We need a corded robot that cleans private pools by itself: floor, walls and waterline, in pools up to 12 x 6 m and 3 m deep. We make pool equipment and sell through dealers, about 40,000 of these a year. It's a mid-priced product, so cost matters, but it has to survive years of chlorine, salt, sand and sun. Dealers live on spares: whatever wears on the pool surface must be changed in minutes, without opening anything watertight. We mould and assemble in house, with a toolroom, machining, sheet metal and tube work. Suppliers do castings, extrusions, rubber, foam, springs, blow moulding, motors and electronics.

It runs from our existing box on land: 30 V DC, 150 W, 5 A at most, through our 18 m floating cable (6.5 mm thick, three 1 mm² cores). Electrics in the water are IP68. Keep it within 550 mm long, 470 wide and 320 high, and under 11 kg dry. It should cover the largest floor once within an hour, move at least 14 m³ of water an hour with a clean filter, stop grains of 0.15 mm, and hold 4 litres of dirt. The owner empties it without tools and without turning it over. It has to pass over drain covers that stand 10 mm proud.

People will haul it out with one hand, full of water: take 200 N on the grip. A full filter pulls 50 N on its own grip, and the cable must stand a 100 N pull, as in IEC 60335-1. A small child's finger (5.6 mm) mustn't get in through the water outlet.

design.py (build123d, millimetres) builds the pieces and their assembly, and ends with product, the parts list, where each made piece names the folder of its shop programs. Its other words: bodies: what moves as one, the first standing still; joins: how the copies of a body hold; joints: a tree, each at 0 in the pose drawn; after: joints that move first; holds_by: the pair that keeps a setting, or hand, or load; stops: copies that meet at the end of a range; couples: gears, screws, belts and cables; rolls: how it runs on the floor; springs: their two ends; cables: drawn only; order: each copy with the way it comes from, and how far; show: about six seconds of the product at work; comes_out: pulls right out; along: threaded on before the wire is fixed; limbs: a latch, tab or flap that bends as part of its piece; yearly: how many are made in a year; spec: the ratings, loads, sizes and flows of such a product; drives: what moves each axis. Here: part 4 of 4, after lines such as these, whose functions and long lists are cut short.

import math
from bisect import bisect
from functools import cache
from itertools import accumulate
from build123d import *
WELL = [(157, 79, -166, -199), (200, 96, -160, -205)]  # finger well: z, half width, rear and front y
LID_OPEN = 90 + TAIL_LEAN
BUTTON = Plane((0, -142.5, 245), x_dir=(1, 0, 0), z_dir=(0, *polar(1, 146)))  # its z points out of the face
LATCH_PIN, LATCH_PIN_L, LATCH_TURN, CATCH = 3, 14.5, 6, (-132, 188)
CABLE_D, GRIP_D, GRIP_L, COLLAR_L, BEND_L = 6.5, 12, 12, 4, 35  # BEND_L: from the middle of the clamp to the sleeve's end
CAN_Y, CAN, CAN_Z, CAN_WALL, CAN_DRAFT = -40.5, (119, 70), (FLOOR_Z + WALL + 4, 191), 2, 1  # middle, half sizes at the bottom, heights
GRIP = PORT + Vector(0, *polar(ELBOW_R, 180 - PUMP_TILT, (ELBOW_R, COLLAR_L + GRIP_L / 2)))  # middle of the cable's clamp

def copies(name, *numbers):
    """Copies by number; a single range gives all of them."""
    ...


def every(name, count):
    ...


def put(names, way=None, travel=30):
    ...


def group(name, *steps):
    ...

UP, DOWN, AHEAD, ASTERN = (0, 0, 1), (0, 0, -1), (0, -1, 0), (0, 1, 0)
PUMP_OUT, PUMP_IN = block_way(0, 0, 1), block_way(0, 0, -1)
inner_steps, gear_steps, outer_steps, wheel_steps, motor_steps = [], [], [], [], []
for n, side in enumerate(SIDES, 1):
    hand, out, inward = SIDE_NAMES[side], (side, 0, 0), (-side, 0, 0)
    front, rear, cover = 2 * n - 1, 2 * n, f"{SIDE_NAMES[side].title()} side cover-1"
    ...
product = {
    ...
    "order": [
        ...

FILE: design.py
        group(
            "body",
            put(["Body-1"]), put(["Handle strip-1"], UP, 50), put(every("Strip screw", 4), DOWN), put(["Grille-1"], ASTERN), put(every("Grille screw", 4), ASTERN),
            put(["Cable sleeve-1"], ASTERN), put(["Cable clamp-1"], ASTERN), put(every("Clamp screw", 2), ASTERN),  # the plug is first passed in through the port
            group(
                "lid",
                put(["Lid-1"]), put(["Badge-1"], UP), put(["Right trim-1", "Left trim-1"], UP), put(every("Trim screw", 4), DOWN),
                put(["Lid float-1"], DOWN, 60), put(every("Float washer", 2), DOWN), put(every("Float screw", 2), DOWN, 45),
            ),
            put(["@lid"], UP, 100), put(["Hinge pin-1"], (-1, 0, 0), 50), put(["Hinge pin-2"], (1, 0, 0), 50),
            group("latch", put(["Latch bracket-1"]), {"put": ["Button-1"], "path": [[0, 0, 18], [0, 5.5, 0], [0, 0, 50]]}, put(["Latch pin-1"], (1, 0, 0)), put(["Latch spring-1"], UP)),
            {"put": ["@latch"], "path": [list(BUTTON.z_dir * -9), [0, 0, -9], [0, 42, 0], [0, 0, -140]]},
            {"put": every("Bracket screw", 2), "path": [[0, 0, -14], [0, 25, 0], [0, 0, -140]]},
        ),
        put(["Cable plug-1"], PUMP_OUT), put(["@body"], UP, 170),
        put(copies("Body screw", 1, 2, 3), (-1, 0, 0)), put(copies("Body screw", 4, 5, 6), (1, 0, 0)),
        *wheel_steps,
    ],
    "show": [
        {"move": {"roll": 360, "propeller": 2160, "inlet flap": 50}, "seconds": 2.5, "steady": True},
        {"move": {"inlet flap": 0, "button": LATCH_TURN}, "seconds": 0.4},
        {"move": {"lid": LID_OPEN}, "seconds": 1.2},
        {"move": {"canister": 200}, "seconds": 1},
        {"move": {"canister": 0}, "seconds": 0.8},
        {"move": {"lid": 0}, "seconds": 0.9},
        {"move": {"button": 0}, "seconds": 0.2},
    ],
    "spec": {
        "size": [430, 480, 270],
        "grams": 9500, "volts": 30, "watts": 150,
        "ip": 68,  # the motor block with its socket; all else is flooded
        "loads": [
            {"on": "Body-1", "newtons": 200, "way": list(AHEAD), "at": [0, WELL[0][3] - 2, WELL[0][0] + 15]},  # lifted from the pool by its handle, full of water
            {"on": "Filter support-1", "newtons": 50, "way": list(UP), "at": [0, CAN_Y, 230]},  # a full filter
            *[{"on": "Cable clamp-1", "newtons": 100, "way": list(way), "at": [GRIP.X, GRIP.Y + GRIP_D / 2, GRIP.Z]} for way in (ASTERN, UP)],  # pull on the cable, as in IEC 60335-1
        ],
    },
}
